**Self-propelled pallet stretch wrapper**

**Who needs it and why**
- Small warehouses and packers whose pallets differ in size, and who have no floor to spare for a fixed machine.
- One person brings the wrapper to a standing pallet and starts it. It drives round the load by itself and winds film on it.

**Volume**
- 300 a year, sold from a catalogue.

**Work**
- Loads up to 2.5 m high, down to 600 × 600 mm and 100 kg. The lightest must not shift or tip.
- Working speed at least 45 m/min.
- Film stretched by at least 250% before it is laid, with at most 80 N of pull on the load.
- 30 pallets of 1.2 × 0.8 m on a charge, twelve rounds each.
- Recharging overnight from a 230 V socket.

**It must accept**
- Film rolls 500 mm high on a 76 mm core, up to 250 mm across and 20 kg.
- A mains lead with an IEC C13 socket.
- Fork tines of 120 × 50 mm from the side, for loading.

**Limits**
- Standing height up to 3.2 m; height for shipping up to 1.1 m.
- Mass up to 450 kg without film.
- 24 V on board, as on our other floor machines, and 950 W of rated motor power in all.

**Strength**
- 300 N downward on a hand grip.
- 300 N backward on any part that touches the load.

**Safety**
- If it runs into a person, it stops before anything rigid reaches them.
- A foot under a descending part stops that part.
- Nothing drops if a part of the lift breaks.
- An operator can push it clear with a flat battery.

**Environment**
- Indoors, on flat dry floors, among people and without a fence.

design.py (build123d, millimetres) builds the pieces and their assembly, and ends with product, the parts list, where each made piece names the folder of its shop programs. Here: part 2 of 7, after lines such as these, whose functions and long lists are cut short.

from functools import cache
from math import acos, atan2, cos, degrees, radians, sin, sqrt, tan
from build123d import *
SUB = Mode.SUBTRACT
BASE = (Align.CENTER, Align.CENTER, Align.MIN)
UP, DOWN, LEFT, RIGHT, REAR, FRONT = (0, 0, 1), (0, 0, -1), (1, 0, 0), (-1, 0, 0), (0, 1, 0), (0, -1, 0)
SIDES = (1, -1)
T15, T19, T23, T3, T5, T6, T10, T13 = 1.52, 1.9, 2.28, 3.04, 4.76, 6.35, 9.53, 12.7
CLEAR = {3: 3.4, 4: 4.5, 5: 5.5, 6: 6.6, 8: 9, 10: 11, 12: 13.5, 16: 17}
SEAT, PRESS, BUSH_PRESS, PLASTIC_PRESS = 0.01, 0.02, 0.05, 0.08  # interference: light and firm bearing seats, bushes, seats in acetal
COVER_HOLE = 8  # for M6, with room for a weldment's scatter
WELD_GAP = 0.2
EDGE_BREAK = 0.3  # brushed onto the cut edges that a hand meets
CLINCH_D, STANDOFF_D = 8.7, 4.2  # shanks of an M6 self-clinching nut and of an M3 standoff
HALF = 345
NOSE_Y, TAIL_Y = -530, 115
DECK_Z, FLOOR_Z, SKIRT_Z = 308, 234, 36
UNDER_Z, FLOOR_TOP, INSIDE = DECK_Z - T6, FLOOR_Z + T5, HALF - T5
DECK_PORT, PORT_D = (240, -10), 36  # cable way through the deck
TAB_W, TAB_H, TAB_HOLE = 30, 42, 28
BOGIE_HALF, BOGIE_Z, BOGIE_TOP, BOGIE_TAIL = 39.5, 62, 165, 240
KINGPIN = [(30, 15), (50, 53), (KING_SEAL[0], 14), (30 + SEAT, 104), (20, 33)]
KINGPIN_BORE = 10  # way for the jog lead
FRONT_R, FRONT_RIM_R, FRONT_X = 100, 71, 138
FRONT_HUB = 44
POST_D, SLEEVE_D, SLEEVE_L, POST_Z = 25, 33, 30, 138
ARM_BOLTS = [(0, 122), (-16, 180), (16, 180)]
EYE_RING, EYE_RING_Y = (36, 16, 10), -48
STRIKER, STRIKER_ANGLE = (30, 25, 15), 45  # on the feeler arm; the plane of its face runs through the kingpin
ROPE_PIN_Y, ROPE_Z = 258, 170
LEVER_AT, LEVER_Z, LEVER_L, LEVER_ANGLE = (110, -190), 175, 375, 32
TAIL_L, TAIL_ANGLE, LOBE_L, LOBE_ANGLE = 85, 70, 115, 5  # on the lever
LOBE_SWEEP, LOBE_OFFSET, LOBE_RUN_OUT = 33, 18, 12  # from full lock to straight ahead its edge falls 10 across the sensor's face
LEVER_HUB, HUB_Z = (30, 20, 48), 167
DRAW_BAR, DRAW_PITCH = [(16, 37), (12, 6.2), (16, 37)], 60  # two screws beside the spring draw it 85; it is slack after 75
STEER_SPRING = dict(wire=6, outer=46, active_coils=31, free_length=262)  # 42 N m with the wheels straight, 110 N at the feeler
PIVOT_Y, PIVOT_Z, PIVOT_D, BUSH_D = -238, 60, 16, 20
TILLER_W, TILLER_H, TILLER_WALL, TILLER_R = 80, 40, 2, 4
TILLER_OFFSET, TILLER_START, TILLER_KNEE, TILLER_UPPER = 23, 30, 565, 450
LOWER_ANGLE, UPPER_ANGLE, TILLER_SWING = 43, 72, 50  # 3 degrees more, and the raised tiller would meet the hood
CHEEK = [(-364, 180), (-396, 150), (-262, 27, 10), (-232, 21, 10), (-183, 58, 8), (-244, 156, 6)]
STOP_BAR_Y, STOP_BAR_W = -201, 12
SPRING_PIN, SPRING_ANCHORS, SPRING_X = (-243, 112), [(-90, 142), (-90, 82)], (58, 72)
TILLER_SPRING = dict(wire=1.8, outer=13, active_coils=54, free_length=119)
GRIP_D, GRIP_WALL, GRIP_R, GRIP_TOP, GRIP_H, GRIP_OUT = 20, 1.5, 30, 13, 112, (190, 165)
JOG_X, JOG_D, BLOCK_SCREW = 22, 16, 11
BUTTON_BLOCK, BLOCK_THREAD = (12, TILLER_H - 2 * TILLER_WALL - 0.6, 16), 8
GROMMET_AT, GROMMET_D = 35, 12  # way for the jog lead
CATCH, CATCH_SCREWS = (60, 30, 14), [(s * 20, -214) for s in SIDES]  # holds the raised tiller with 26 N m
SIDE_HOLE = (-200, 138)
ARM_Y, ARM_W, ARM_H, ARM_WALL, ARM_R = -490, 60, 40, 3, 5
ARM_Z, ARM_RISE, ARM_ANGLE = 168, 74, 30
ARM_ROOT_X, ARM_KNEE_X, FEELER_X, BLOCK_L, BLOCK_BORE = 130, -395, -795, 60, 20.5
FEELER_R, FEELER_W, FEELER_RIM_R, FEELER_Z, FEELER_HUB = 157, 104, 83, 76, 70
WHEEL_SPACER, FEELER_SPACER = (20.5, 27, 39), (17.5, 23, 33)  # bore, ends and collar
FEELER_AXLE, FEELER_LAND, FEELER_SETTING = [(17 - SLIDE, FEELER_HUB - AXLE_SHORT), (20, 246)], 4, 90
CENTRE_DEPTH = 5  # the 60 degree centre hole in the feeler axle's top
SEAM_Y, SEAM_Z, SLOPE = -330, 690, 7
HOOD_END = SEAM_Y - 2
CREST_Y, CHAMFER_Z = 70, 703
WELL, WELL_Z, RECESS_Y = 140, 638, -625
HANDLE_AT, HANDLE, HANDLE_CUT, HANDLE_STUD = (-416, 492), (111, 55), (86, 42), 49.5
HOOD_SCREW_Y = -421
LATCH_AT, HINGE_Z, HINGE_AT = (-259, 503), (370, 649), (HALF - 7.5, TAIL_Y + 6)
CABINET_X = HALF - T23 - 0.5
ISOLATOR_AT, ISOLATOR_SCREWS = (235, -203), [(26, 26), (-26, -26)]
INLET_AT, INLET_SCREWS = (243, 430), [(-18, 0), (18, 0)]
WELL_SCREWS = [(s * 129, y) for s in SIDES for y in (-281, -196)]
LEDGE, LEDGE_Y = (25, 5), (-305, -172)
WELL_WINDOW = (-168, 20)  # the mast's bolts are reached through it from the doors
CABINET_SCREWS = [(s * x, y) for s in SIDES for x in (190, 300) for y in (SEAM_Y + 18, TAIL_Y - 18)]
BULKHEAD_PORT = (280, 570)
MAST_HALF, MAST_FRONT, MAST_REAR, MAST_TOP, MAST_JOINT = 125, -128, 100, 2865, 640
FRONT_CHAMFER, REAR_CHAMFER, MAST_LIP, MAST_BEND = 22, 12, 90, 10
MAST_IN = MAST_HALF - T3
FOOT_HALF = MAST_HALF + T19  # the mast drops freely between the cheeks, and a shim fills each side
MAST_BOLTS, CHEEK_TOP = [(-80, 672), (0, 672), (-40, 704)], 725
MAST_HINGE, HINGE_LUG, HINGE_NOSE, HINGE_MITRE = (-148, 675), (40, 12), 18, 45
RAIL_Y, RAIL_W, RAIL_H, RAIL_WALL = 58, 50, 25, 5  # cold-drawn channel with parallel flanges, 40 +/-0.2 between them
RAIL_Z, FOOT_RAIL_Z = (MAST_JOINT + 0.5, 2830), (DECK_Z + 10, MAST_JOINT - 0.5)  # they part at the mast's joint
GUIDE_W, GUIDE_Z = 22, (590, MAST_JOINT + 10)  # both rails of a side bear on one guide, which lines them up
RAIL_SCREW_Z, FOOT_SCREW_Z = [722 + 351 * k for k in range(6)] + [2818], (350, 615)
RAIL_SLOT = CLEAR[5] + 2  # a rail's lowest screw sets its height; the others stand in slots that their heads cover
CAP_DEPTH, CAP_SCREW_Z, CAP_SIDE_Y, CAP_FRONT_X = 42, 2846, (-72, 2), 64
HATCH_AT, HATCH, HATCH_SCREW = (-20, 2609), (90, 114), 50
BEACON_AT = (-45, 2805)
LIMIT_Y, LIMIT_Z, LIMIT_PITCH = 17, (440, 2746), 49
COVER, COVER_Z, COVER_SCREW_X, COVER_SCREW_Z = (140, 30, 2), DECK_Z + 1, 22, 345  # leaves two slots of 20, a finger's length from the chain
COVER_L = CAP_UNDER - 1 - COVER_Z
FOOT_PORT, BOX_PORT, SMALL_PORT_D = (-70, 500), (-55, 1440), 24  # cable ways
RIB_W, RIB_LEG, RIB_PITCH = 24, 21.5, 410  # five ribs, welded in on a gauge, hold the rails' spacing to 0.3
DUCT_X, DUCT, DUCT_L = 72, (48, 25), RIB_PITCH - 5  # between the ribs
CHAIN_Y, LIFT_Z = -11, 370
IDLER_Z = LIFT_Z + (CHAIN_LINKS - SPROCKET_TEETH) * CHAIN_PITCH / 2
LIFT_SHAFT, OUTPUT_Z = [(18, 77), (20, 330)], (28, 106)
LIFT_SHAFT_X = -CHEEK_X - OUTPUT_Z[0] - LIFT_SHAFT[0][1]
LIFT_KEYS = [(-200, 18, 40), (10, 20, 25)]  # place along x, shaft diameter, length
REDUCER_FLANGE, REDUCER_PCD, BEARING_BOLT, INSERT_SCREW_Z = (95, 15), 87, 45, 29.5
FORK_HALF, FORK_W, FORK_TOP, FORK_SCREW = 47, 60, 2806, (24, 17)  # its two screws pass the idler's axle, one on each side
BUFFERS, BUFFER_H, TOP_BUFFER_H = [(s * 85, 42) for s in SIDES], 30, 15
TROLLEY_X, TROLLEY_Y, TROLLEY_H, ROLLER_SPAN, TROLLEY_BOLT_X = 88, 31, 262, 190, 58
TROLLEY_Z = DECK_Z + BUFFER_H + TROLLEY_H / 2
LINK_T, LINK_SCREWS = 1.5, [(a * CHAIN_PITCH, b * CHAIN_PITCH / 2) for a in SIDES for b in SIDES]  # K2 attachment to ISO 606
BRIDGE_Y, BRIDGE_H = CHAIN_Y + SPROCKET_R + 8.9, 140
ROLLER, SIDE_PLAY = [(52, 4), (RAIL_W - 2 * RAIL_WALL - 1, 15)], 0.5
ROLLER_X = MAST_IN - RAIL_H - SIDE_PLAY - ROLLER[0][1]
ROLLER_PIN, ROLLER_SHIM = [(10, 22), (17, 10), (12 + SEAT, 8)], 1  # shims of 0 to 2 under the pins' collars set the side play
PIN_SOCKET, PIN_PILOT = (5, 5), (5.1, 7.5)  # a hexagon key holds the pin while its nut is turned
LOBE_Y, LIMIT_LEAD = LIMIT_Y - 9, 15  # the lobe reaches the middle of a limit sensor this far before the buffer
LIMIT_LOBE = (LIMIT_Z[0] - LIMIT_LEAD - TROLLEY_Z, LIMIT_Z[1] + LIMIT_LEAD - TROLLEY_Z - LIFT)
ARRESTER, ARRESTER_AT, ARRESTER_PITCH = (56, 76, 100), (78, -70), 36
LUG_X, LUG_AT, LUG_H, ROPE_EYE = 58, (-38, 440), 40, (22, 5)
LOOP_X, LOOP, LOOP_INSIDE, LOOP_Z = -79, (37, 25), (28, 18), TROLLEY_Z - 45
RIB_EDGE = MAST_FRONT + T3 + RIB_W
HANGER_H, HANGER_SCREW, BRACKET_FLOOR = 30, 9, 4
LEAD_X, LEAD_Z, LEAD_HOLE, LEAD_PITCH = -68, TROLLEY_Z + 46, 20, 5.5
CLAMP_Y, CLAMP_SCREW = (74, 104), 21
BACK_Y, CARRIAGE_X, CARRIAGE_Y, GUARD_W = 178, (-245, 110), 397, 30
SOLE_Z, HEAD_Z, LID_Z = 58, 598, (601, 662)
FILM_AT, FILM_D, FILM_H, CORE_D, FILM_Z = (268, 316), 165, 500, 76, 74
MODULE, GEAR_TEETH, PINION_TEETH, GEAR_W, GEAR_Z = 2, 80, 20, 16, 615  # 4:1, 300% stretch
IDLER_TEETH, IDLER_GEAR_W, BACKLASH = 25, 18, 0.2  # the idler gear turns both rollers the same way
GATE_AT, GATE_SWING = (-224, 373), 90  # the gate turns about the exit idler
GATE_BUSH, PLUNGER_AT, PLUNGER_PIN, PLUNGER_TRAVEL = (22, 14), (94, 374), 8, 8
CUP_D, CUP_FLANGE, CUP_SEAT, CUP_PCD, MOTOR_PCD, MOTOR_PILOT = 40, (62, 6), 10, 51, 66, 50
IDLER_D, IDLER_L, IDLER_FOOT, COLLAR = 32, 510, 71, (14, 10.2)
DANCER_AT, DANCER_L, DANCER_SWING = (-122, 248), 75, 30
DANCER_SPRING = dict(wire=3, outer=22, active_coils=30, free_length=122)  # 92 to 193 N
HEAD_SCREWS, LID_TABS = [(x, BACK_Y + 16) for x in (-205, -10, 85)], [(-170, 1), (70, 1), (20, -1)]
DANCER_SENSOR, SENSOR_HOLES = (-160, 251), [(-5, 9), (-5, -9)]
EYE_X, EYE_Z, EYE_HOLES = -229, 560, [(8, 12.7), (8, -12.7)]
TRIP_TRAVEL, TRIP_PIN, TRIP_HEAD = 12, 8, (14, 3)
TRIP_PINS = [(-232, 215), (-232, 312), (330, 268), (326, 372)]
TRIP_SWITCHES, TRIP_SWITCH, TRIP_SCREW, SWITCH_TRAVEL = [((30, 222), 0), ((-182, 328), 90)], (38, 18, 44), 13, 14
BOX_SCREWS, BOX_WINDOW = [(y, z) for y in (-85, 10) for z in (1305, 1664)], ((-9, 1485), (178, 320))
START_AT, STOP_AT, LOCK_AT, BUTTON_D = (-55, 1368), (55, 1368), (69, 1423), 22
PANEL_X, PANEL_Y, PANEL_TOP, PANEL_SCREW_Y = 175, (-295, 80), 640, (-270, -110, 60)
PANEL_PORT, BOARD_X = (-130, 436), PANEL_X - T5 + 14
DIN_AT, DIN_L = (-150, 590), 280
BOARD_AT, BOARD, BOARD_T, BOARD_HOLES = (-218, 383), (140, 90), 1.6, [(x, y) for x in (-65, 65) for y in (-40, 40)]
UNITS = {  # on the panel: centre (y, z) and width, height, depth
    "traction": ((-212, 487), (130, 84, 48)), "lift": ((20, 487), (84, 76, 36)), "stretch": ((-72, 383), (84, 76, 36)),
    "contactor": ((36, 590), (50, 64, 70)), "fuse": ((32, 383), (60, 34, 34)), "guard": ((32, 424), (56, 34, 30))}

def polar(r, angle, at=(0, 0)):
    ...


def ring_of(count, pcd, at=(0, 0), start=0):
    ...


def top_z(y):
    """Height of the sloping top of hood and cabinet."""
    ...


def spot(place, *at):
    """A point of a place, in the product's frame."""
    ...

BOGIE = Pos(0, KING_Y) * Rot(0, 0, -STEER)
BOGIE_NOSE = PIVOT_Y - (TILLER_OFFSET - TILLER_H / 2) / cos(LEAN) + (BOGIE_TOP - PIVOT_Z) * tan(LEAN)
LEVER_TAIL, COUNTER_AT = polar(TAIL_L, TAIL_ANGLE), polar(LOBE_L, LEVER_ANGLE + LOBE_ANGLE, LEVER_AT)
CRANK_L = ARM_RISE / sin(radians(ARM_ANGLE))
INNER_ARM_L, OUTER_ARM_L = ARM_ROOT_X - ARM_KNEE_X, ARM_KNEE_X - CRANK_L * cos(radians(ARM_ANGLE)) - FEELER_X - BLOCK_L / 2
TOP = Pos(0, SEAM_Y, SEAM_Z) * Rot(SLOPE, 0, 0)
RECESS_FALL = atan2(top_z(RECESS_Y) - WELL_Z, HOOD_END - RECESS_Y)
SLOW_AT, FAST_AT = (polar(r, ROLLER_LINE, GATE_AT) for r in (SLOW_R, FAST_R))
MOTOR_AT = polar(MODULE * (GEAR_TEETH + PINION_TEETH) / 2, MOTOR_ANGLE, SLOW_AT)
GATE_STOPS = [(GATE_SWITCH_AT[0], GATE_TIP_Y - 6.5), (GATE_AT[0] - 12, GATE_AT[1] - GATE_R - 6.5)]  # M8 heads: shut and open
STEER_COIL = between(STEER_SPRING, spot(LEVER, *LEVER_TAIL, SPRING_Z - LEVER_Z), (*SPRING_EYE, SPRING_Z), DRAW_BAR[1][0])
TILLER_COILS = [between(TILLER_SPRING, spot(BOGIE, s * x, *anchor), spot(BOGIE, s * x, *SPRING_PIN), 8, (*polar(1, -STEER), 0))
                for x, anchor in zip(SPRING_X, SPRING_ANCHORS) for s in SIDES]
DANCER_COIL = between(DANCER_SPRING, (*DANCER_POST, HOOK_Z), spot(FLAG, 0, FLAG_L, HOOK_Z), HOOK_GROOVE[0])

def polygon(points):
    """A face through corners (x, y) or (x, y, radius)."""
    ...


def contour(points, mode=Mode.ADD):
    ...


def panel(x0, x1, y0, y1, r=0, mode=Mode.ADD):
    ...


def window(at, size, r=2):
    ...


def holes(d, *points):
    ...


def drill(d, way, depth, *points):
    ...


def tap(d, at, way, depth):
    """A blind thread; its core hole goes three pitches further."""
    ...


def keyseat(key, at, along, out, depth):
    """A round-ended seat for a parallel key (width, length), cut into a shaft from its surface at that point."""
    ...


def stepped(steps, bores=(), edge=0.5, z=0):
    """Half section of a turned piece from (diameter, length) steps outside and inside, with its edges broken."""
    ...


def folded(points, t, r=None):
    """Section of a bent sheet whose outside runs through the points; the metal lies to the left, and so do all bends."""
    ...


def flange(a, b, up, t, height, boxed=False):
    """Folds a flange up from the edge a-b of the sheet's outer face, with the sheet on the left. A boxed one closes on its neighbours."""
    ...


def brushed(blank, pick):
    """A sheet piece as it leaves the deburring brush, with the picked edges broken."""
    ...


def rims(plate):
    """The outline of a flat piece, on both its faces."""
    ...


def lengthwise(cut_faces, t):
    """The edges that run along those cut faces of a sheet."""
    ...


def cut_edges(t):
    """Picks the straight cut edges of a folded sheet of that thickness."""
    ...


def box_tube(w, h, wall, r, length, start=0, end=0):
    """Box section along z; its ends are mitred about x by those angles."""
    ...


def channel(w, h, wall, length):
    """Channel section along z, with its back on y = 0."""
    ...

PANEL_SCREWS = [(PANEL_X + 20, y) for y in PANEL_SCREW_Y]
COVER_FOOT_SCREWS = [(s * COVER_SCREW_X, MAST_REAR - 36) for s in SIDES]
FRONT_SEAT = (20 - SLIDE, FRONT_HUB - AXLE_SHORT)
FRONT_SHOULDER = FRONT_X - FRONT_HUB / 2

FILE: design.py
def make_kingpin():
    with BuildPart() as p:
        revolve(stepped(KINGPIN, [(KINGPIN_BORE, sum(length for _, length in KINGPIN))], 1), Axis.Z)
    return p.part


def bogie_top_blank():
    with BuildPart() as p:
        with BuildSketch():
            panel(-BOGIE_HALF, BOGIE_HALF, BOGIE_NOSE, BOGIE_TAIL)
            with Locations((0, ROPE_PIN_Y - 15)):
                SlotCenterToCenter(30, 32, rotation=90)
            holes(KINGPIN[0][0] + 0.3, (0, 0))
            holes(CLEAR[10], *ARM_BOLTS)
            holes(8, (0, ROPE_PIN_Y))
            holes(16, (0, BOGIE_NOSE + 36))
            holes(5, *CATCH_SCREWS)
        extrude(amount=T10)
    return p.part


def make_bogie_top():
    return brushed(bogie_top_blank(), rims)


def bogie_side_blank():
    with BuildPart() as p:
        with BuildSketch(Plane.YZ):
            panel(BOGIE_NOSE, BOGIE_TAIL, BOGIE_Z, BOGIE_TOP - T10)
            with Locations((PIVOT_Y, PIVOT_Z)):
                Circle(20)
            holes(PIVOT_D + 0.5, (PIVOT_Y, PIVOT_Z))
            holes(25.3, (0, FRONT_R))
            holes(8, *SPRING_ANCHORS)
            holes(12, SIDE_HOLE)
        extrude(amount=T6)
    return p.part


def make_bogie_side():
    return brushed(bogie_side_blank(), rims)


def make_bogie_tail():
    with BuildPart() as p:
        with BuildSketch(Plane.XZ):
            panel(T6 - BOGIE_HALF, BOGIE_HALF - T6, BOGIE_Z, BOGIE_TOP - T10)
        extrude(amount=T6)
    return p.part


def make_bogie_eye():
    outer, bore, high = EYE_RING
    with BuildPart() as p:
        revolve(stepped([(outer, high)], [(bore, high)], 1), Axis.Z)
    return p.part


def make_front_axle():
    end = FRONT_SHOULDER + FRONT_SEAT[1]
    with BuildPart() as p:
        revolve(stepped([FRONT_SEAT, (25, 2 * FRONT_SHOULDER), FRONT_SEAT], z=-end), Axis.Z)
        for s in SIDES:
            tap(8, (0, 0, s * end), (0, 0, -s), 18)
    return p.part


def hub_spacer(bore, d, collar, length):
    """Stands between the inner rings of a hub's bearings; its collar keeps it in the middle while the axle goes in"""
    with BuildPart() as p:
        revolve(stepped([(d, 3), (collar, length - 6), (d, 3)], [(bore, length)], z=-length / 2), Axis.Z)
    return p.part


def make_wheel_spacer():
    return hub_spacer(*WHEEL_SPACER, FRONT_HUB - 2 * BALL_BEARING["6204"][2])


def make_feeler_spacer():
    return hub_spacer(*FEELER_SPACER, FEELER_HUB - 2 * BALL_BEARING["6203"][2])


def make_stop_post():
    with BuildPart() as p:
        revolve(stepped([(POST_D, UNDER_Z - POST_Z)], edge=1), Axis.Z)
    return p.part


def make_stop_sleeve():
    with BuildPart() as p:
        with BuildSketch():
            Circle(SLEEVE_D / 2)
            Circle(POST_D / 2, mode=SUB)
        extrude(amount=SLEEVE_L)
    return p.part


def make_lever_post():
    with BuildPart() as p:
        revolve(stepped([(15.9, LEVER_HUB[2] + 4.3), (32, FLOOR_Z - HUB_Z - LEVER_HUB[2] - 2)]), Axis.Z)
        tap(8, (0, 0, 0), UP, 18)
    return p.part


def make_lever_hub():
    with BuildPart() as p:
        revolve(stepped([(LEVER_HUB[0], LEVER_HUB[2])], [(LEVER_HUB[1], LEVER_HUB[2])]), Axis.Z)
    return p.part


def spring_lever_blank():
    """The long arm pulls the rope and the tail takes the spring. The lobe's off-centre edge tells the corner switch the steering angle"""
    tail, middle = polar(TAIL_L + 18, TAIL_ANGLE), LOBE_ANGLE + LOBE_SWEEP / 2
    with BuildPart() as p:
        with BuildSketch():
            with Locations(polar(LOBE_OFFSET, middle - 90)):
                Circle(sqrt(LOBE_L ** 2 + LOBE_OFFSET ** 2))
            contour([(0, 0), *[polar(2 * LOBE_L, middle + s * (LOBE_SWEEP / 2 + LOBE_RUN_OUT)) for s in SIDES]], Mode.INTERSECT)
            contour([(-13, -LEVER_L - 14, 12), (13, -LEVER_L - 14, 12), (28, -22), (60, -10), (50, 50),
                     *[(*polar(16, TAIL_ANGLE - s * 90, tail), 12) for s in SIDES], (-29, 5, 60)])
            holes(LEVER_HUB[0] + 0.3, (0, 0))
            holes(8, (0, -LEVER_L))
            holes(12, LEVER_TAIL)
        extrude(amount=T10)
    return p.part


def make_spring_lever():
    return brushed(spring_lever_blank(), rims)


def make_draw_bar():
    """The steering spring's eye lies in its groove, and a screw pulls at each end"""
    with BuildPart() as p:
        revolve(stepped(DRAW_BAR, edge=0.4, z=-sum(length for _, length in DRAW_BAR) / 2), Axis.Z)
        drill(8, LEFT, DRAW_BAR[0][0], *[(-DRAW_BAR[0][0] / 2, 0, s * DRAW_PITCH / 2) for s in SIDES])
    return p.part


def coil(spring, length):
    r, wire = spring["outer"] / 2, spring["wire"]
    eye = r - wire / 2
    with BuildPart() as p:
        with BuildSketch(Plane.XY.offset(eye + 0.55 * r)):
            Circle(r)
            Circle(r - wire, mode=SUB)
        extrude(amount=length - 2 * eye - 1.1 * r)
        with BuildSketch(Plane.XZ):
            with Locations((0, eye), (0, length - eye)):
                Circle(r - 0.1)
                Circle(r - wire, mode=SUB)
            panel(-r, r, 0, length, mode=Mode.INTERSECT)
        extrude(amount=wire / 4, both=True)
    return p.part


def make_steering_spring():
    return coil(STEER_SPRING, STEER_COIL[1])


def make_tiller_spring():
    return coil(TILLER_SPRING, TILLER_COILS[0][1])


def make_dancer_spring():
    return coil(DANCER_SPRING, DANCER_COIL[1])


# ---------------------------------------------------------------- tiller

MITRE = (UPPER_ANGLE - LOWER_ANGLE) / 2
GRIP_PATH = [(0, 0, 0), (GRIP_OUT[0] - TILLER_W / 2, 0, 0), (GRIP_OUT[1] - TILLER_W / 2, 0, -GRIP_H), (0, 0, -GRIP_H)]


def make_tiller_boss():
    length = 2 * (BOGIE_HALF - T6)
    with BuildPart() as p:
        revolve(stepped([(30, length)], [(PIVOT_D, length)], z=-length / 2), Axis.Z)
        drill(6, LEFT, 15, (0, 0, 0))
    return p.part


def make_tiller_pin():
    with BuildPart() as p:
        revolve(stepped([(PIVOT_D - 0.1, TILLER_W + 2 * T6)], z=-TILLER_W / 2 - T6), Axis.Z)
    return p.part


def make_tiller_cheek():
    with BuildPart() as p:
        with BuildSketch(Plane.YZ):
            contour(CHEEK)
            holes(BUSH_D, (PIVOT_Y, PIVOT_Z))
            holes(8, SPRING_PIN)
        extrude(amount=T6)
    return p.part


def make_tiller_bush():
    with BuildPart() as p:
        revolve(stepped([(BUSH_D + BUSH_PRESS, 6)], [(PIVOT_D + BUSH_PRESS, 6)], 0.3), Axis.Z)
    return p.part


def make_stop_bar():
    with BuildPart() as p:
        Box(STOP_BAR_W, STOP_BAR_W, TILLER_W)
    return p.part


def make_lower_tiller():
    with BuildPart() as p:
        box_tube(TILLER_W, TILLER_H, TILLER_WALL, TILLER_R, TILLER_KNEE - TILLER_START, end=-MITRE)
        drill(GROMMET_D, REAR, TILLER_H, (0, 0, GROMMET_AT))
    return p.part


def make_upper_tiller():
    with BuildPart() as p:
        box_tube(TILLER_W, TILLER_H, TILLER_WALL, TILLER_R, TILLER_UPPER, start=MITRE)
        drill(CLEAR[4], REAR, TILLER_H, (0, -TILLER_H / 2, TILLER_UPPER - BLOCK_SCREW))
        drill(4, LEFT, TILLER_W, (-TILLER_W / 2, 0, TILLER_UPPER - GRIP_TOP))  # vents the grips
    return p.part


def make_grip():
    with BuildPart() as p:
        with BuildLine() as path:
            FilletPolyline(*GRIP_PATH, radius=GRIP_R)
        with BuildSketch(Plane.YZ):
            Circle(GRIP_D / 2)
            Circle(GRIP_D / 2 - GRIP_WALL, mode=SUB)
        sweep(path=path.wire())
    return p.part


def make_button_plate():
    arrow = [(-1.2, -13), (1.2, -13), (1.2, 6), (3.2, 6), (0, 13), (-3.2, 6), (-1.2, 6)]
    with BuildPart() as p:
        with BuildSketch():
            RectangleRounded(TILLER_W, TILLER_H, TILLER_R)
            holes(JOG_D + 0.3, *[(s * JOG_X, 0) for s in SIDES])
            for s in SIDES:
                contour([(x - s * 5, s * y) for x, y in arrow], SUB)
        extrude(amount=T19)
    return p.part


BLOCK_TAPS = [((0, s * BUTTON_BLOCK[1] / 2, -BLOCK_SCREW), (0, -s, 0)) for s in SIDES]


def make_button_block():
    with BuildPart() as p:
        Box(*BUTTON_BLOCK, align=(Align.CENTER, Align.CENTER, Align.MAX))
        for at, way in BLOCK_TAPS:
            tap(4, at, way, BLOCK_THREAD)
    return p.part


# ---------------------------------------------------------------- feeler

def arm_tube(length, start=0, end=0):
    with BuildPart() as p:
        box_tube(ARM_W, ARM_H, ARM_WALL, ARM_R, length, start, end)
    return p.part


def make_inner_arm():
    return arm_tube(INNER_ARM_L, end=-ARM_ANGLE / 2)


def make_arm_crank():
    return arm_tube(CRANK_L, ARM_ANGLE / 2, ARM_ANGLE / 2)


def make_outer_arm():
    return arm_tube(OUTER_ARM_L, start=-ARM_ANGLE / 2)


def make_arm_block():
    with BuildPart() as p:
        Box(BLOCK_L, ARM_W, ARM_H)
        Hole(BLOCK_BORE / 2)
        drill(8, FRONT, ARM_W / 2, (0, 0, 0))
    return p.part


def mitred_bar(w, h, length, angle):
    """Flat bar along z; its far end is cut at that angle, and is longer toward +y."""
    Box(w, h, length + h, align=BASE)
    split(bisect_by=Plane(Pos(0, 0, length) * Rot(angle, 0, 0)), keep=Keep.BOTTOM)


def make_striker():
    with BuildPart() as p:
        mitred_bar(*STRIKER, STRIKER_ANGLE)
    return p.part


def make_arm_plate():
    face = ARM_Y - ARM_W / 2
    butt = [tuple(spot(BOGIE.inverse(), x, face))[:2] for x in (ARM_ROOT_X - 10, -10)]
    with BuildPart() as p:
        with BuildSketch():
            contour([(-35, 102, 10), (35, 102, 10), (35, 202, 10), (-35, 202, 10), *butt])
            holes(CLEAR[10], *ARM_BOLTS)
        extrude(amount=T10)
    return p.part


def make_feeler_axle():
    (seat, shoulder), (d, length) = FEELER_AXLE
    end = shoulder + length
    with BuildPart() as p:
        revolve(Plane.XZ * polygon([(0, 0), (seat / 2 - 1, 0), (seat / 2, 1), (seat / 2, shoulder), (d / 2 - 0.2, shoulder), (d / 2, shoulder + 0.2), (d / 2, end - 1),
                                    (d / 2 - 1, end), (CENTRE_DEPTH * tan(radians(30)), end), (0, end - CENTRE_DEPTH)]), Axis.Z)
        tap(8, (0, 0, 0), UP, 18)
    return p.part


# ---------------------------------------------------------------- hood and cabinet

SKIN_DROP = T15 / cos(radians(SLOPE))
CABINET_PROFILE = [(TAIL_Y, DECK_Z), (TAIL_Y, CHAMFER_Z), (CREST_Y, top_z(CREST_Y)), (SEAM_Y, SEAM_Z)]
ISOLATOR = TOP * Pos(ISOLATOR_AT[0], (ISOLATOR_AT[1] - SEAM_Y) / cos(radians(SLOPE)))


def hood_plan(r):
    with BuildSketch() as plan:
        with Locations((0, NOSE_Y + 400)):
            SlotCenterToCenter(800, 2 * r, rotation=90)
        panel(-HALF - 1, HALF + 1, HOOD_END, 800, mode=SUB)
    return plan.sketch


def hood_wall_blank():
    with BuildPart() as p:
        extrude(Pos(0, 0, DECK_Z) * (hood_plan(HALF) - hood_plan(HALF - T15)), SEAM_Z - DECK_Z, dir=UP)
        split(bisect_by=Plane(TOP).offset(-T15 - WELD_GAP), keep=Keep.BOTTOM)
        with BuildSketch(Plane.YZ):
            with Locations(HANDLE_AT):
                RectangleRounded(*HANDLE_CUT, 3)
                with GridLocations(2 * HANDLE_STUD, 0, 2, 1):
                    Circle(CLEAR[4] / 2)
            with Locations((HOOD_SCREW_Y, DECK_Z + TAB_HOLE)):
                Circle(COVER_HOLE / 2)
        extrude(amount=HALF, both=True, mode=SUB)
        drill(COVER_HOLE, FRONT, HALF, (0, NOSE_Y - 10, DECK_Z + TAB_HOLE))
    return p.part


def make_hood_wall():
    def outline(wall):
        ends = [*wall.faces().filter_by(Axis.Z).group_by(Axis.Z)[0], *wall.faces().filter_by(Axis.Y).group_by(Axis.Y)[-1]]
        top = lengthwise(wall.faces().filter_by(Plane(TOP)), T15)
        return lengthwise(ends, T15) + [edge for edge in top if abs((edge @ 0).X) > HALF - T15 / 2]
    return brushed(hood_wall_blank(), outline)


def hood_top_blank():
    stretch = 1 / cos(radians(SLOPE))
    nose, end, recess = ((y - SEAM_Y) * stretch for y in (NOSE_Y, HOOD_END, RECESS_Y))
    with BuildPart() as p:
        with BuildSketch():
            with Locations((0, nose)):
                Ellipse(HALF, HALF * stretch)
            panel(-HALF - 1, HALF + 1, nose, 400, mode=SUB)
            panel(-HALF, HALF, nose, end)
            panel(-WELL, WELL, recess, 0, mode=SUB)
        extrude(amount=-T15)
    return p.part


def make_hood_top():
    return brushed(hood_top_blank(), rims)


def recess_floor_blank():
    with BuildPart() as p:
        with BuildSketch():
            panel(-WELL, WELL, (RECESS_Y + 0.4 - HOOD_END) / cos(RECESS_FALL), 0)
        extrude(amount=-T15)
    return p.part


def make_recess_floor():
    return brushed(recess_floor_blank(), rims)


def make_recess_side():
    with BuildPart() as p:
        with BuildSketch(Plane.YZ):
            contour([(HOOD_END, WELL_Z - 6), (HOOD_END, top_z(HOOD_END) - SKIN_DROP), (RECESS_Y, top_z(RECESS_Y) - SKIN_DROP), (RECESS_Y, top_z(RECESS_Y) - 6)])
        extrude(amount=T15)
    return p.part


def cabinet_shell(left):
    x0, x1 = (WELL + T15, CABINET_X) if left else (-CABINET_X, -WELL - T15)
    with BuildPart() as p:
        extrude(Plane.YZ.offset(x0) * folded([(TAIL_Y - 30, DECK_Z), *CABINET_PROFILE], T15), x1 - x0, dir=LEFT)
        drill(CLEAR[6], UP, T15, *[(x, y, DECK_Z) for x, y in CABINET_SCREWS if y > 0 and x0 < x < x1])
        if left:
            with BuildSketch(Plane(ISOLATOR)):
                RectangleRounded(45, 45, 2)
                with Locations(*ISOLATOR_SCREWS):
                    Circle(1.1)
            extrude(amount=-T15, mode=SUB)
            with BuildSketch(Plane.XZ.offset(-TAIL_Y)):  # mains inlet
                with Locations(INLET_AT):
                    RectangleRounded(28, 32, 2)
                    with Locations(*INLET_SCREWS):
                        Circle(1.1)
            extrude(amount=T15, mode=SUB)
    return p.part


def make_left_shell():
    return brushed(cabinet_shell(True), cut_edges(T15))


def make_right_shell():
    return brushed(cabinet_shell(False), cut_edges(T15))


def make_bulkhead():
    top, foot = SEAM_Z - SKIN_DROP, DECK_Z + 8
    with BuildPart() as p:
        with BuildSketch(Plane.XZ.offset(-SEAM_Y)):
            panel(-CABINET_X, CABINET_X, DECK_Z, top)
            panel(-WELL, WELL, WELL_Z - T15, top, mode=SUB)
            window((0, 480), (200, 200), 20)
            holes(PORT_D, BULKHEAD_PORT)
            for s in SIDES:
                panel(s * CABINET_X, s * (CABINET_X - 12), DECK_Z, foot, mode=SUB)
        extrude(amount=-T15)
        flange((CABINET_X - 12, SEAM_Y, DECK_Z), (12 - CABINET_X, SEAM_Y, DECK_Z), REAR, T15, 30)
        flange((CABINET_X, SEAM_Y, top - 8), (CABINET_X, SEAM_Y, foot), REAR, T15, 36)
        flange((-CABINET_X, SEAM_Y, foot), (-CABINET_X, SEAM_Y, top - 8), REAR, T15, 36)
        drill(CLEAR[6], UP, T15, *[(x, y, DECK_Z) for x, y in CABINET_SCREWS if y < 0])
    return p.part


def well_wall_blank():
    front, arch, (near, far) = SEAM_Y + T15, 600, WELL_WINDOW
    with BuildPart() as p:
        with BuildSketch(Plane.YZ):
            contour([*CABINET_PROFILE[:3], (front, top_z(front)), (front, DECK_Z + 5), (front + 24, DECK_Z + 5), (front + 24, arch, 20), (near, arch, 5),
                     (near, top_z(near) - 10, 5), (far, top_z(far) - 10, 5), (far, arch, 5), (TAIL_Y - 28, arch, 20), (TAIL_Y - 28, DECK_Z)])
        extrude(amount=T15)
    return p.part


def make_well_wall():
    return brushed(well_wall_blank(), rims)


def make_well_ledge():
    middle, (leg, wall) = sum(LEDGE_Y) / 2, LEDGE
    with BuildPart() as p:
        with BuildSketch():
            contour([(0, 0), (leg, 0), (leg, wall), (wall, wall), (wall, leg), (0, leg)])
        extrude(amount=(LEDGE_Y[1] - LEDGE_Y[0]) / 2, both=True)
        drill(5, REAR, wall, *[(WELL - x, 0, y - middle) for x, y in WELL_SCREWS if x > 0])
    return p.part


def well_cover_blank():
    with BuildPart() as p:
        with BuildSketch():
            side = [(WELL - 1, SEAM_Y), (WELL - 1, WELL_WINDOW[0] - 1), (FOOT_HALF - 1, WELL_WINDOW[0] - 1), (FOOT_HALF - 1, MAST_FRONT - 4)]
            contour([(x, y, 2) for x, y in side] + [(-x, y, 2) for x, y in side[::-1]])
            holes(CLEAR[5], *WELL_SCREWS)
        extrude(amount=T15)
    return p.part


def make_well_cover():
    return brushed(well_cover_blank(), rims)


def door_blank():
    with BuildPart() as p:
        with BuildSketch(Plane.YZ):
            contour([(TAIL_Y, DECK_Z + 2, 2), *CABINET_PROFILE[1:3], (SEAM_Y, SEAM_Z, 2), (SEAM_Y, DECK_Z + 2, 2)])
            holes(BUTTON_D + 0.4, LATCH_AT)
        extrude(amount=T23)
    return p.part


def make_door():
    return brushed(door_blank(), rims)


def unit_screws(name):
    (y, z), (w, _, _) = UNITS[name]
    return [(y + s * (w / 2 + 6), z) for s in SIDES]


DIN_SCREWS = [(DIN_AT[0] + s * (DIN_L / 2 - 12), DIN_AT[1]) for s in SIDES]
UNIT_SCREWS = [at for name in UNITS for at in unit_screws(name)]
BOARD_POSTS = [(BOARD_AT[0] + y, BOARD_AT[1] + z) for y, z in BOARD_HOLES]


def make_panel():
    back = PANEL_X - T5
    with BuildPart() as p:
        with BuildSketch(Plane.YZ.offset(back)):
            contour([(PANEL_Y[0], DECK_Z), (PANEL_Y[1], DECK_Z), (PANEL_Y[1], PANEL_TOP, 8), (PANEL_Y[0], PANEL_TOP, 8)])
            holes(PORT_D, FOOT_PORT)
            holes(SMALL_PORT_D, PANEL_PORT)
            holes(4, *UNIT_SCREWS, *DIN_SCREWS)
            holes(STANDOFF_D, *BOARD_POSTS)
        extrude(amount=T5)
        flange((back, PANEL_Y[0], DECK_Z), (back, PANEL_Y[1], DECK_Z), LEFT, T5, 36)
        drill(CLEAR[6], UP, T5, *[(x, y, DECK_Z) for x, y in PANEL_SCREWS])
    return p.part


def make_interface_board():
    with BuildPart() as p:
        with BuildSketch():
            Rectangle(*BOARD)
            holes(3.2, *BOARD_HOLES)
        extrude(amount=BOARD_T)
    return p.part


# ---------------------------------------------------------------- mast and lift

LIMIT_SCREWS = [[(LIMIT_Y, z + s * LIMIT_PITCH / 2) for s in SIDES] for z in LIMIT_Z]
HATCH_SCREWS = [(HATCH_AT[0], HATCH_AT[1] + s * HATCH_SCREW) for s in SIDES]
REDUCER_SCREWS = ring_of(4, REDUCER_PCD, (CHAIN_Y, LIFT_Z), 45)
BEARING_SCREWS = [(CHAIN_Y, LIFT_Z + s * BEARING_BOLT) for s in SIDES]
FORK_SCREWS = [(s * FORK_SCREW[0], CHAIN_Y + s * FORK_SCREW[1]) for s in SIDES]
ARRESTER_SCREWS = [(ARRESTER_AT[0], ARRESTER_AT[1] + s * ARRESTER_PITCH / 2) for s in SIDES]
CAP_REAR = MAST_REAR - COVER[2]
HINGE_HOLE, HINGE_LUG_X, HINGE_LUG_Y = 10.5, MAST_HALF - HINGE_LUG[1] / 2, MAST_HINGE[0] - HINGE_NOSE
HINGE_LUG_L = MAST_FRONT + FRONT_CHAMFER - HINGE_LUG[1] / 2 - HINGE_LUG_Y

def mast_section():
    side = [(MAST_HALF - FRONT_CHAMFER, MAST_FRONT), (MAST_HALF, MAST_FRONT + FRONT_CHAMFER), (MAST_HALF, MAST_REAR - REAR_CHAMFER),
            (MAST_HALF - REAR_CHAMFER, MAST_REAR), (MAST_LIP, MAST_REAR)]
    return folded([(-x, y) for x, y in side[::-1]] + side, T3, MAST_BEND)


def side_holes(d, points, sides=SIDES):
    for s in sides:
        drill(d, (-s, 0, 0), FOOT_HALF - MAST_IN, *[(s * FOOT_HALF, y, z) for y, z in points])


def mast_blank():
    with BuildPart() as p:
        extrude(Pos(0, 0, MAST_JOINT) * mast_section(), MAST_TOP - MAST_JOINT, dir=UP)
        side_holes(CLEAR[5], [(RAIL_Y, RAIL_SCREW_Z[0])])
        with BuildSketch(Plane.YZ):
            with Locations(*[(RAIL_Y, z) for z in RAIL_SCREW_Z[1:]]):
                SlotOverall(RAIL_SLOT, CLEAR[5], rotation=90)
        extrude(amount=MAST_HALF, both=True, mode=SUB)
        side_holes(CLEAR[6], [(y, CAP_SCREW_Z) for y in CAP_SIDE_Y])
        side_holes(CLEAR[10], MAST_BOLTS)
        side_holes(CLEAR[5], LIMIT_SCREWS[1], [1])
        side_holes(CLEAR[6], BOX_SCREWS + HATCH_SCREWS, [1])
        side_holes(SMALL_PORT_D, [BOX_PORT], [1])
        with BuildSketch(Plane.YZ.offset(MAST_IN)):
            with Locations(HATCH_AT):
                RectangleRounded(HATCH[0] - 20, HATCH[1] - 44, 8)
        extrude(amount=T3, mode=SUB)
        drill(CLEAR[6], REAR, T3, *[(s * CAP_FRONT_X, MAST_FRONT, CAP_SCREW_Z) for s in SIDES])
        drill(BUTTON_D + 0.4, REAR, T3, (BEACON_AT[0], MAST_FRONT, BEACON_AT[1]))
    return p.part


def make_mast():
    return brushed(mast_blank(), cut_edges(T3))


def make_mast_foot():
    side = [(MAST_HALF - FRONT_CHAMFER, MAST_FRONT), (FOOT_HALF, MAST_FRONT + FRONT_CHAMFER + T19), (FOOT_HALF, MAST_REAR), (MAST_LIP, MAST_REAR)]
    with BuildPart() as p:
        extrude(Pos(0, 0, DECK_Z) * folded([(-x, y) for x, y in side[::-1]] + side, T5), MAST_JOINT - DECK_Z, dir=UP)
        side_holes(CLEAR[5], [(RAIL_Y, z) for z in FOOT_SCREW_Z])
        side_holes(PORT_D, [(CHAIN_Y, LIFT_Z)])
        side_holes(PORT_D, [FOOT_PORT], [1])
        side_holes(CLEAR[5], LIMIT_SCREWS[0], [1])
        side_holes(CLEAR[10], BEARING_SCREWS, [1])
        side_holes(CLEAR[8], REDUCER_SCREWS, [-1])
    return p.part


def mast_cheek(left):
    front, rear = MAST_FRONT + FRONT_CHAMFER + 6, MAST_REAR - REAR_CHAMFER - 6
    with BuildPart() as p:
        with BuildSketch(Plane.YZ):
            ear = WELL_WINDOW[0]
            contour([(front, DECK_Z), (rear, DECK_Z), (rear, 690, 12), (-10, CHEEK_TOP, 20), (front, CHEEK_TOP, 20), (ear, 700, 8), (ear, 600, 8), (front, 560, 20)])
            holes(CLEAR[10], *MAST_BOLTS)
            holes(HINGE_HOLE, MAST_HINGE)
            holes(CLEAR[5], *[(RAIL_Y, z) for z in FOOT_SCREW_Z])
            holes(PORT_D, (CHAIN_Y, LIFT_Z))
            if left:
                holes(PORT_D + 2, FOOT_PORT)
                holes(CLEAR[5], *LIMIT_SCREWS[0])
                holes(CLEAR[10], *BEARING_SCREWS)
            else:
                holes(CLEAR[8], *REDUCER_SCREWS)
        extrude(amount=T6)
    return p.part


def make_left_mast_cheek():
    return brushed(mast_cheek(True), rims)


def make_right_mast_cheek():
    return brushed(mast_cheek(False), rims)


def make_mast_shim():
    """Stays on the hinge bolt while the mast is folded"""
    top, (low, high) = CHEEK_TOP - 9, (MAST_HINGE[1] - s * HINGE_LUG[0] / 2 for s in SIDES)
    with BuildPart() as p:
        with BuildSketch(Plane.YZ):
            contour([(18, MAST_JOINT, 3), (18, top, 3), (-98, top), (HINGE_LUG_Y, high, 3), (HINGE_LUG_Y, low, 3), (-98, MAST_JOINT)])
            holes(CLEAR[10], *MAST_BOLTS, MAST_HINGE)
        extrude(amount=T19)
    return p.part


def make_hinge_lug():
    """Its mitre is welded to the mast's chamfered corner."""
    with BuildPart() as p:
        mitred_bar(*HINGE_LUG, HINGE_LUG_L, HINGE_MITRE)
        drill(10, REAR, HINGE_LUG[1], (0, -HINGE_LUG[1] / 2, HINGE_NOSE))
    return p.part


def make_mast_rib():
    """Ties the mast's side walls to its front, and goes round the leads in the left corner"""
    front, end, leg, corner = MAST_FRONT + T3, RAIL_Y - RAIL_W / 2 - 2, MAST_IN - RIB_LEG, FRONT_CHAMFER + 3
    x, y = DUCT_X - DUCT[0] / 2 - 1, front + DUCT[1] + 1
    with BuildPart() as p:
        with BuildSketch():
            contour([(-MAST_IN, end), (-MAST_IN, front + corner), (corner - MAST_IN, front), (x, front), (x, y, 3), (MAST_IN, y), (MAST_IN, end), (leg, end, 3),
                     (leg, y + RIB_W, 15), (x - RIB_W, y + RIB_W, 10), (x - 2 * RIB_W, RIB_EDGE, 10), (-leg, RIB_EDGE, 3), (-leg, end, 3)])
        extrude(amount=T3)
    return p.part


def make_doubler():
    with BuildPart() as p:
        with BuildSketch(Plane.YZ):
            panel(-100, 20, MAST_JOINT + 12, MAST_JOINT + 86, 6)
            holes(10, *MAST_BOLTS)
        extrude(amount=T13)
    return p.part


def make_loop_hanger():
    """Anchors an end of the energy chain"""
    with BuildPart() as p:
        with BuildSketch(Plane.XZ):
            RectangleRounded(LOOP[0], HANGER_H, 2)
            holes(4, *[(s * HANGER_SCREW, 0) for s in SIDES])
        extrude(amount=T5)
    return p.part


def rail(ends, screws):
    with BuildPart() as p:
        channel(RAIL_W, RAIL_H, RAIL_WALL, ends[1] - ends[0])
        drill(5, REAR, RAIL_WALL, *[(0, 0, z - ends[0]) for z in screws])
    return p.part


def make_rail():
    return rail(RAIL_Z, RAIL_SCREW_Z)


def make_foot_rail():
    return rail(FOOT_RAIL_Z, FOOT_SCREW_Z)


def make_rail_guide():
    (low, high), step = GUIDE_Z, MAST_JOINT - 4
    with BuildPart() as p:
        with BuildSketch(Plane.XZ):
            contour([(0, low), (0, step), (-4, step), (-4, high, 2), (-GUIDE_W, high, 2), (-GUIDE_W, low, 2)])
        extrude(amount=T10 / 2, both=True)
    return p.part


def make_mast_cap():
    x, front = MAST_IN - 0.2, MAST_FRONT + T3 + 0.2
    side = [(x - FRONT_CHAMFER - 1, front), (x, front + FRONT_CHAMFER + 1), (x, MAST_REAR - REAR_CHAMFER - 4), (x - REAR_CHAMFER, MAST_REAR - T3 - 1),
            (COVER[0] / 2 - 5, MAST_REAR - T3 - 1)]
    with BuildPart() as p:
        with BuildSketch():
            contour(side + [(-a, b) for a, b in side[::-1]])
            holes(CLEAR[8], *FORK_SCREWS, *ARRESTER_SCREWS)
            holes(6, *BUFFERS)
        extrude(amount=-T6)
        for a, b in (((x, 18), (x, -88)), ((-x, -88), (-x, 18)), ((82, front), (-82, front)), ((-45, CAP_REAR), (45, CAP_REAR))):
            flange(a, b, DOWN, T6, CAP_DEPTH)
        z = CAP_SCREW_Z - MAST_TOP
        drill(6, LEFT, 2 * x, *[(-x, y, z) for y in CAP_SIDE_Y])
        drill(6, REAR, T6, *[(s * CAP_FRONT_X, front, z) for s in SIDES], *[(s * COVER_SCREW_X, CAP_REAR - T6, z) for s in SIDES])
    return p.part


def make_hatch():
    with BuildPart() as p:
        with BuildSketch(Plane.YZ):
            RectangleRounded(*HATCH, 4)
            holes(CLEAR[6], *[(0, s * HATCH_SCREW) for s in SIDES])
        extrude(amount=T15)
    return p.part


def make_mast_cover():
    with BuildPart() as p:
        channel(*COVER, COVER_L)
        chamfer(lengthwise(p.faces().filter_by(Axis.Z), COVER[2]), EDGE_BREAK)
        drill(CLEAR[6], REAR, COVER[2], *[(s * COVER_SCREW_X, 0, z - COVER_Z) for s in SIDES for z in (COVER_SCREW_Z, CAP_SCREW_Z)])
    return p.part


def make_cover_foot():
    with BuildPart() as p:
        extrude(Plane.YZ * folded([(CAP_REAR - 48, DECK_Z), (CAP_REAR, DECK_Z), (CAP_REAR, COVER_SCREW_Z + 14)], T6), 40, both=True)
        drill(CLEAR[6], UP, T6, *[(x, y, DECK_Z) for x, y in COVER_FOOT_SCREWS])
        drill(6, FRONT, T6, *[(s * COVER_SCREW_X, CAP_REAR, COVER_SCREW_Z) for s in SIDES])
    return p.part


def make_idler_fork():
    low = IDLER_Z - 20 - FORK_TOP
    with BuildPart() as p:
        extrude(Plane.XZ * folded([(FORK_HALF, low), (FORK_HALF, 0), (-FORK_HALF, 0), (-FORK_HALF, low)], T6), FORK_W / 2, both=True)
        drill(16.3, LEFT, 2 * FORK_HALF, (-FORK_HALF, 0, IDLER_Z - FORK_TOP))
        drill(8, DOWN, T6, *[(x, y - CHAIN_Y, 0) for x, y in FORK_SCREWS])
    return p.part


def make_idler_spacer():
    length = FORK_HALF - T6 - 9
    with BuildPart() as p:
        revolve(stepped([(22, length)], [(16.5, length)]), Axis.Z)
    return p.part


def make_lift_shaft():
    with BuildPart() as p:
        revolve(stepped(LIFT_SHAFT, z=LIFT_SHAFT_X), Axis.Z)
        tap(6, (0, 0, LIFT_SHAFT_X), UP, 12)
        for at, d, length in LIFT_KEYS:
            keyseat((6, length), (d / 2, 0, at), UP, LEFT, 3.5)
    return p.part


def make_trolley_plate():
    """The same on both sides, turned over; the lobe in front is what the limit switches see"""
    half, inner = TROLLEY_H / 2, TROLLEY_X - T6
    with BuildPart() as p:
        with BuildSketch(Plane.YZ.offset(inner)):
            panel(TROLLEY_Y, BACK_Y, -half, half)
            contour([*[(TROLLEY_Y, z) for z in LIMIT_LOBE], *[(LOBE_Y, z, 4) for z in LIMIT_LOBE[::-1]]])
            holes(4, *[(y, TROLLEY_Z - LEAD_Z + s * CLAMP_SCREW) for y in CLAMP_Y for s in SIDES])
            holes(10.3, *[(RAIL_Y, s * ROLLER_SPAN / 2) for s in SIDES])
        extrude(amount=T6)
        flange((TROLLEY_X, BACK_Y, half), (TROLLEY_X, BACK_Y, -half), RIGHT, T6, 46)
        drill(CLEAR[8], FRONT, T6, *[(TROLLEY_BOLT_X, BACK_Y, s * ROLLER_SPAN / 2) for s in SIDES])
        drill(LEAD_HOLE + 2, FRONT, T6, (TROLLEY_BOLT_X, BACK_Y, TROLLEY_Z - LEAD_Z))
    return p.part


def make_trolley_bridge():
    with BuildPart() as p:
        with BuildSketch(Plane.XZ):
            Rectangle(2 * (TROLLEY_X - T6), BRIDGE_H)
            holes(4, *LINK_SCREWS)
            holes(LEAD_HOLE, (LEAD_X, LEAD_Z - TROLLEY_Z))
        extrude(amount=-T6)
    return p.part


def make_arrester_lug():
    (y, z), half = LUG_AT, LUG_H / 2
    with BuildPart() as p:
        with BuildSketch(Plane.YZ):
            contour([(BRIDGE_Y, z - half), (BRIDGE_Y, z + half), (y - 14, z + 13, 10), (y - 14, z - 13, 10)])
            holes(CLEAR[8], LUG_AT)
        extrude(amount=T6)
    return p.part


ROLLER_BEARING_X = TROLLEY_X + ROLLER_SHIM + ROLLER_PIN[1][1]


def make_trolley_roller():
    deep = ROLLER_BEARING_X + 8 - ROLLER_X
    with BuildPart() as p:
        revolve(stepped(ROLLER, [(28 - PLASTIC_PRESS, deep), (23, ROLLER[0][1] + ROLLER[1][1] - deep)]), Axis.Z)
    return p.part


def roller_pin_blank():
    end, (d, deep) = -ROLLER_PIN[0][1], PIN_PILOT
    with BuildPart() as p:
        revolve(stepped(ROLLER_PIN, z=end), Axis.Z)
        revolve(Plane.XZ * polygon([(0, end), (d / 2, end), (d / 2, end + deep), (0, end + deep + d / 2 * tan(radians(31)))]), Axis.Z, mode=SUB)
    return p.part


def make_roller_pin():
    with BuildPart() as p:
        add(roller_pin_blank())
        hexagon(PIN_SOCKET[0], -ROLLER_PIN[0][1], PIN_SOCKET[1], SUB)
    return p.part


# ---------------------------------------------------------------- film carriage

CUP_SCREWS = [at for centre in (SLOW_AT, FAST_AT) for at in ring_of(3, CUP_PCD, centre, 90)]
MOTOR_SCREWS = ring_of(4, MOTOR_PCD, MOTOR_AT, 45)
CARRIAGE_BOLTS = [(a * TROLLEY_BOLT_X, TROLLEY_Z + b * ROLLER_SPAN / 2) for a in SIDES for b in SIDES]
SENSOR_SCREWS = [(DANCER_SENSOR[0] + x, DANCER_SENSOR[1] + y) for x, y in SENSOR_HOLES]
EYE_SCREWS = [(EYE_X + x, EYE_Z + z) for x, z in EYE_HOLES]
TRIP_SWITCH_PLACES = [Pos(*at, SOLE_Z) * Rot(0, 0, turn) for at, turn in TRIP_SWITCHES]
TRIP_SCREWS = [polar(s * TRIP_SCREW, turn, at) for at, turn in TRIP_SWITCHES for s in SIDES]
SHAFT_END, IDLER_PIN_END = GEAR_Z + GEAR_W - 0.5, GEAR_Z + IDLER_GEAR_W + 0.2
IDLER_BEARINGS = (IDLER_FOOT, IDLER_FOOT + IDLER_L - 8)


def carriage_back_blank():
    x0, x1 = CARRIAGE_X
    with BuildPart() as p:
        with BuildSketch(Plane.XZ.offset(-BACK_Y)):
            panel(x0, x1, SOLE_Z, HEAD_Z)
            holes(CLEAR[8], *CARRIAGE_BOLTS)
            holes(LEAD_HOLE, (-TROLLEY_BOLT_X, LEAD_Z))
            holes(3, *EYE_SCREWS)
            panel(x1 - 14, x1, HEAD_Z - 10, HEAD_Z, mode=SUB)
            panel(x0, x0 + 14, HEAD_Z - 10, HEAD_Z, mode=SUB)
        extrude(amount=-T3)
        flange((x1, BACK_Y, HEAD_Z - 10), (x1, BACK_Y, SOLE_Z), REAR, T3, 20)
        flange((x0, BACK_Y, SOLE_Z), (x0, BACK_Y, EYE_Z - 30), REAR, T3, GUARD_W)
        flange((x0 + 14, BACK_Y, HEAD_Z), (x1 - 14, BACK_Y, HEAD_Z), REAR, T3, 25)
        drill(CLEAR[6], DOWN, T3, *[(x, y, HEAD_Z) for x, y in HEAD_SCREWS])
    return p.part


def make_carriage_back():
    return brushed(carriage_back_blank(), cut_edges(T3))


def roller_holes():
    holes(CUP_D + 0.2, SLOW_AT, FAST_AT)
    holes(5, *CUP_SCREWS)
    holes(CLEAR[5], GATE_AT)
    holes(8, *GATE_STOPS)
    holes(PLUNGER_PIN + 0.5, PLUNGER_AT)
    holes(16, DANCER_AT)


def sole_outline():
    x0, x1 = CARRIAGE_X
    contour([(x0, BACK_Y), (x1, BACK_Y), (FILM_AT[0] + 74, 238, 30), (FILM_AT[0] + 74, CARRIAGE_Y - 3, 30), (x0, CARRIAGE_Y - 3, 12)])


def carriage_sole_blank():
    with BuildPart() as p:
        with BuildSketch():
            sole_outline()
            roller_holes()
            holes(CLEAR[12], FILM_AT)
            holes(TRIP_PIN + 0.5, *TRIP_PINS)
            holes(10, *[at for at, _ in TRIP_SWITCHES])
            holes(CLEAR[4], *TRIP_SCREWS)
        extrude(amount=-T6)
    return p.part


def make_carriage_sole():
    return brushed(carriage_sole_blank(), rims)


def trip_plate_blank():
    with BuildPart() as p:
        with BuildSketch():
            sole_outline()
            holes(CLEAR[5], *TRIP_PINS)
        extrude(amount=-T23)
    return p.part


def make_trip_plate():
    return brushed(trip_plate_blank(), rims)
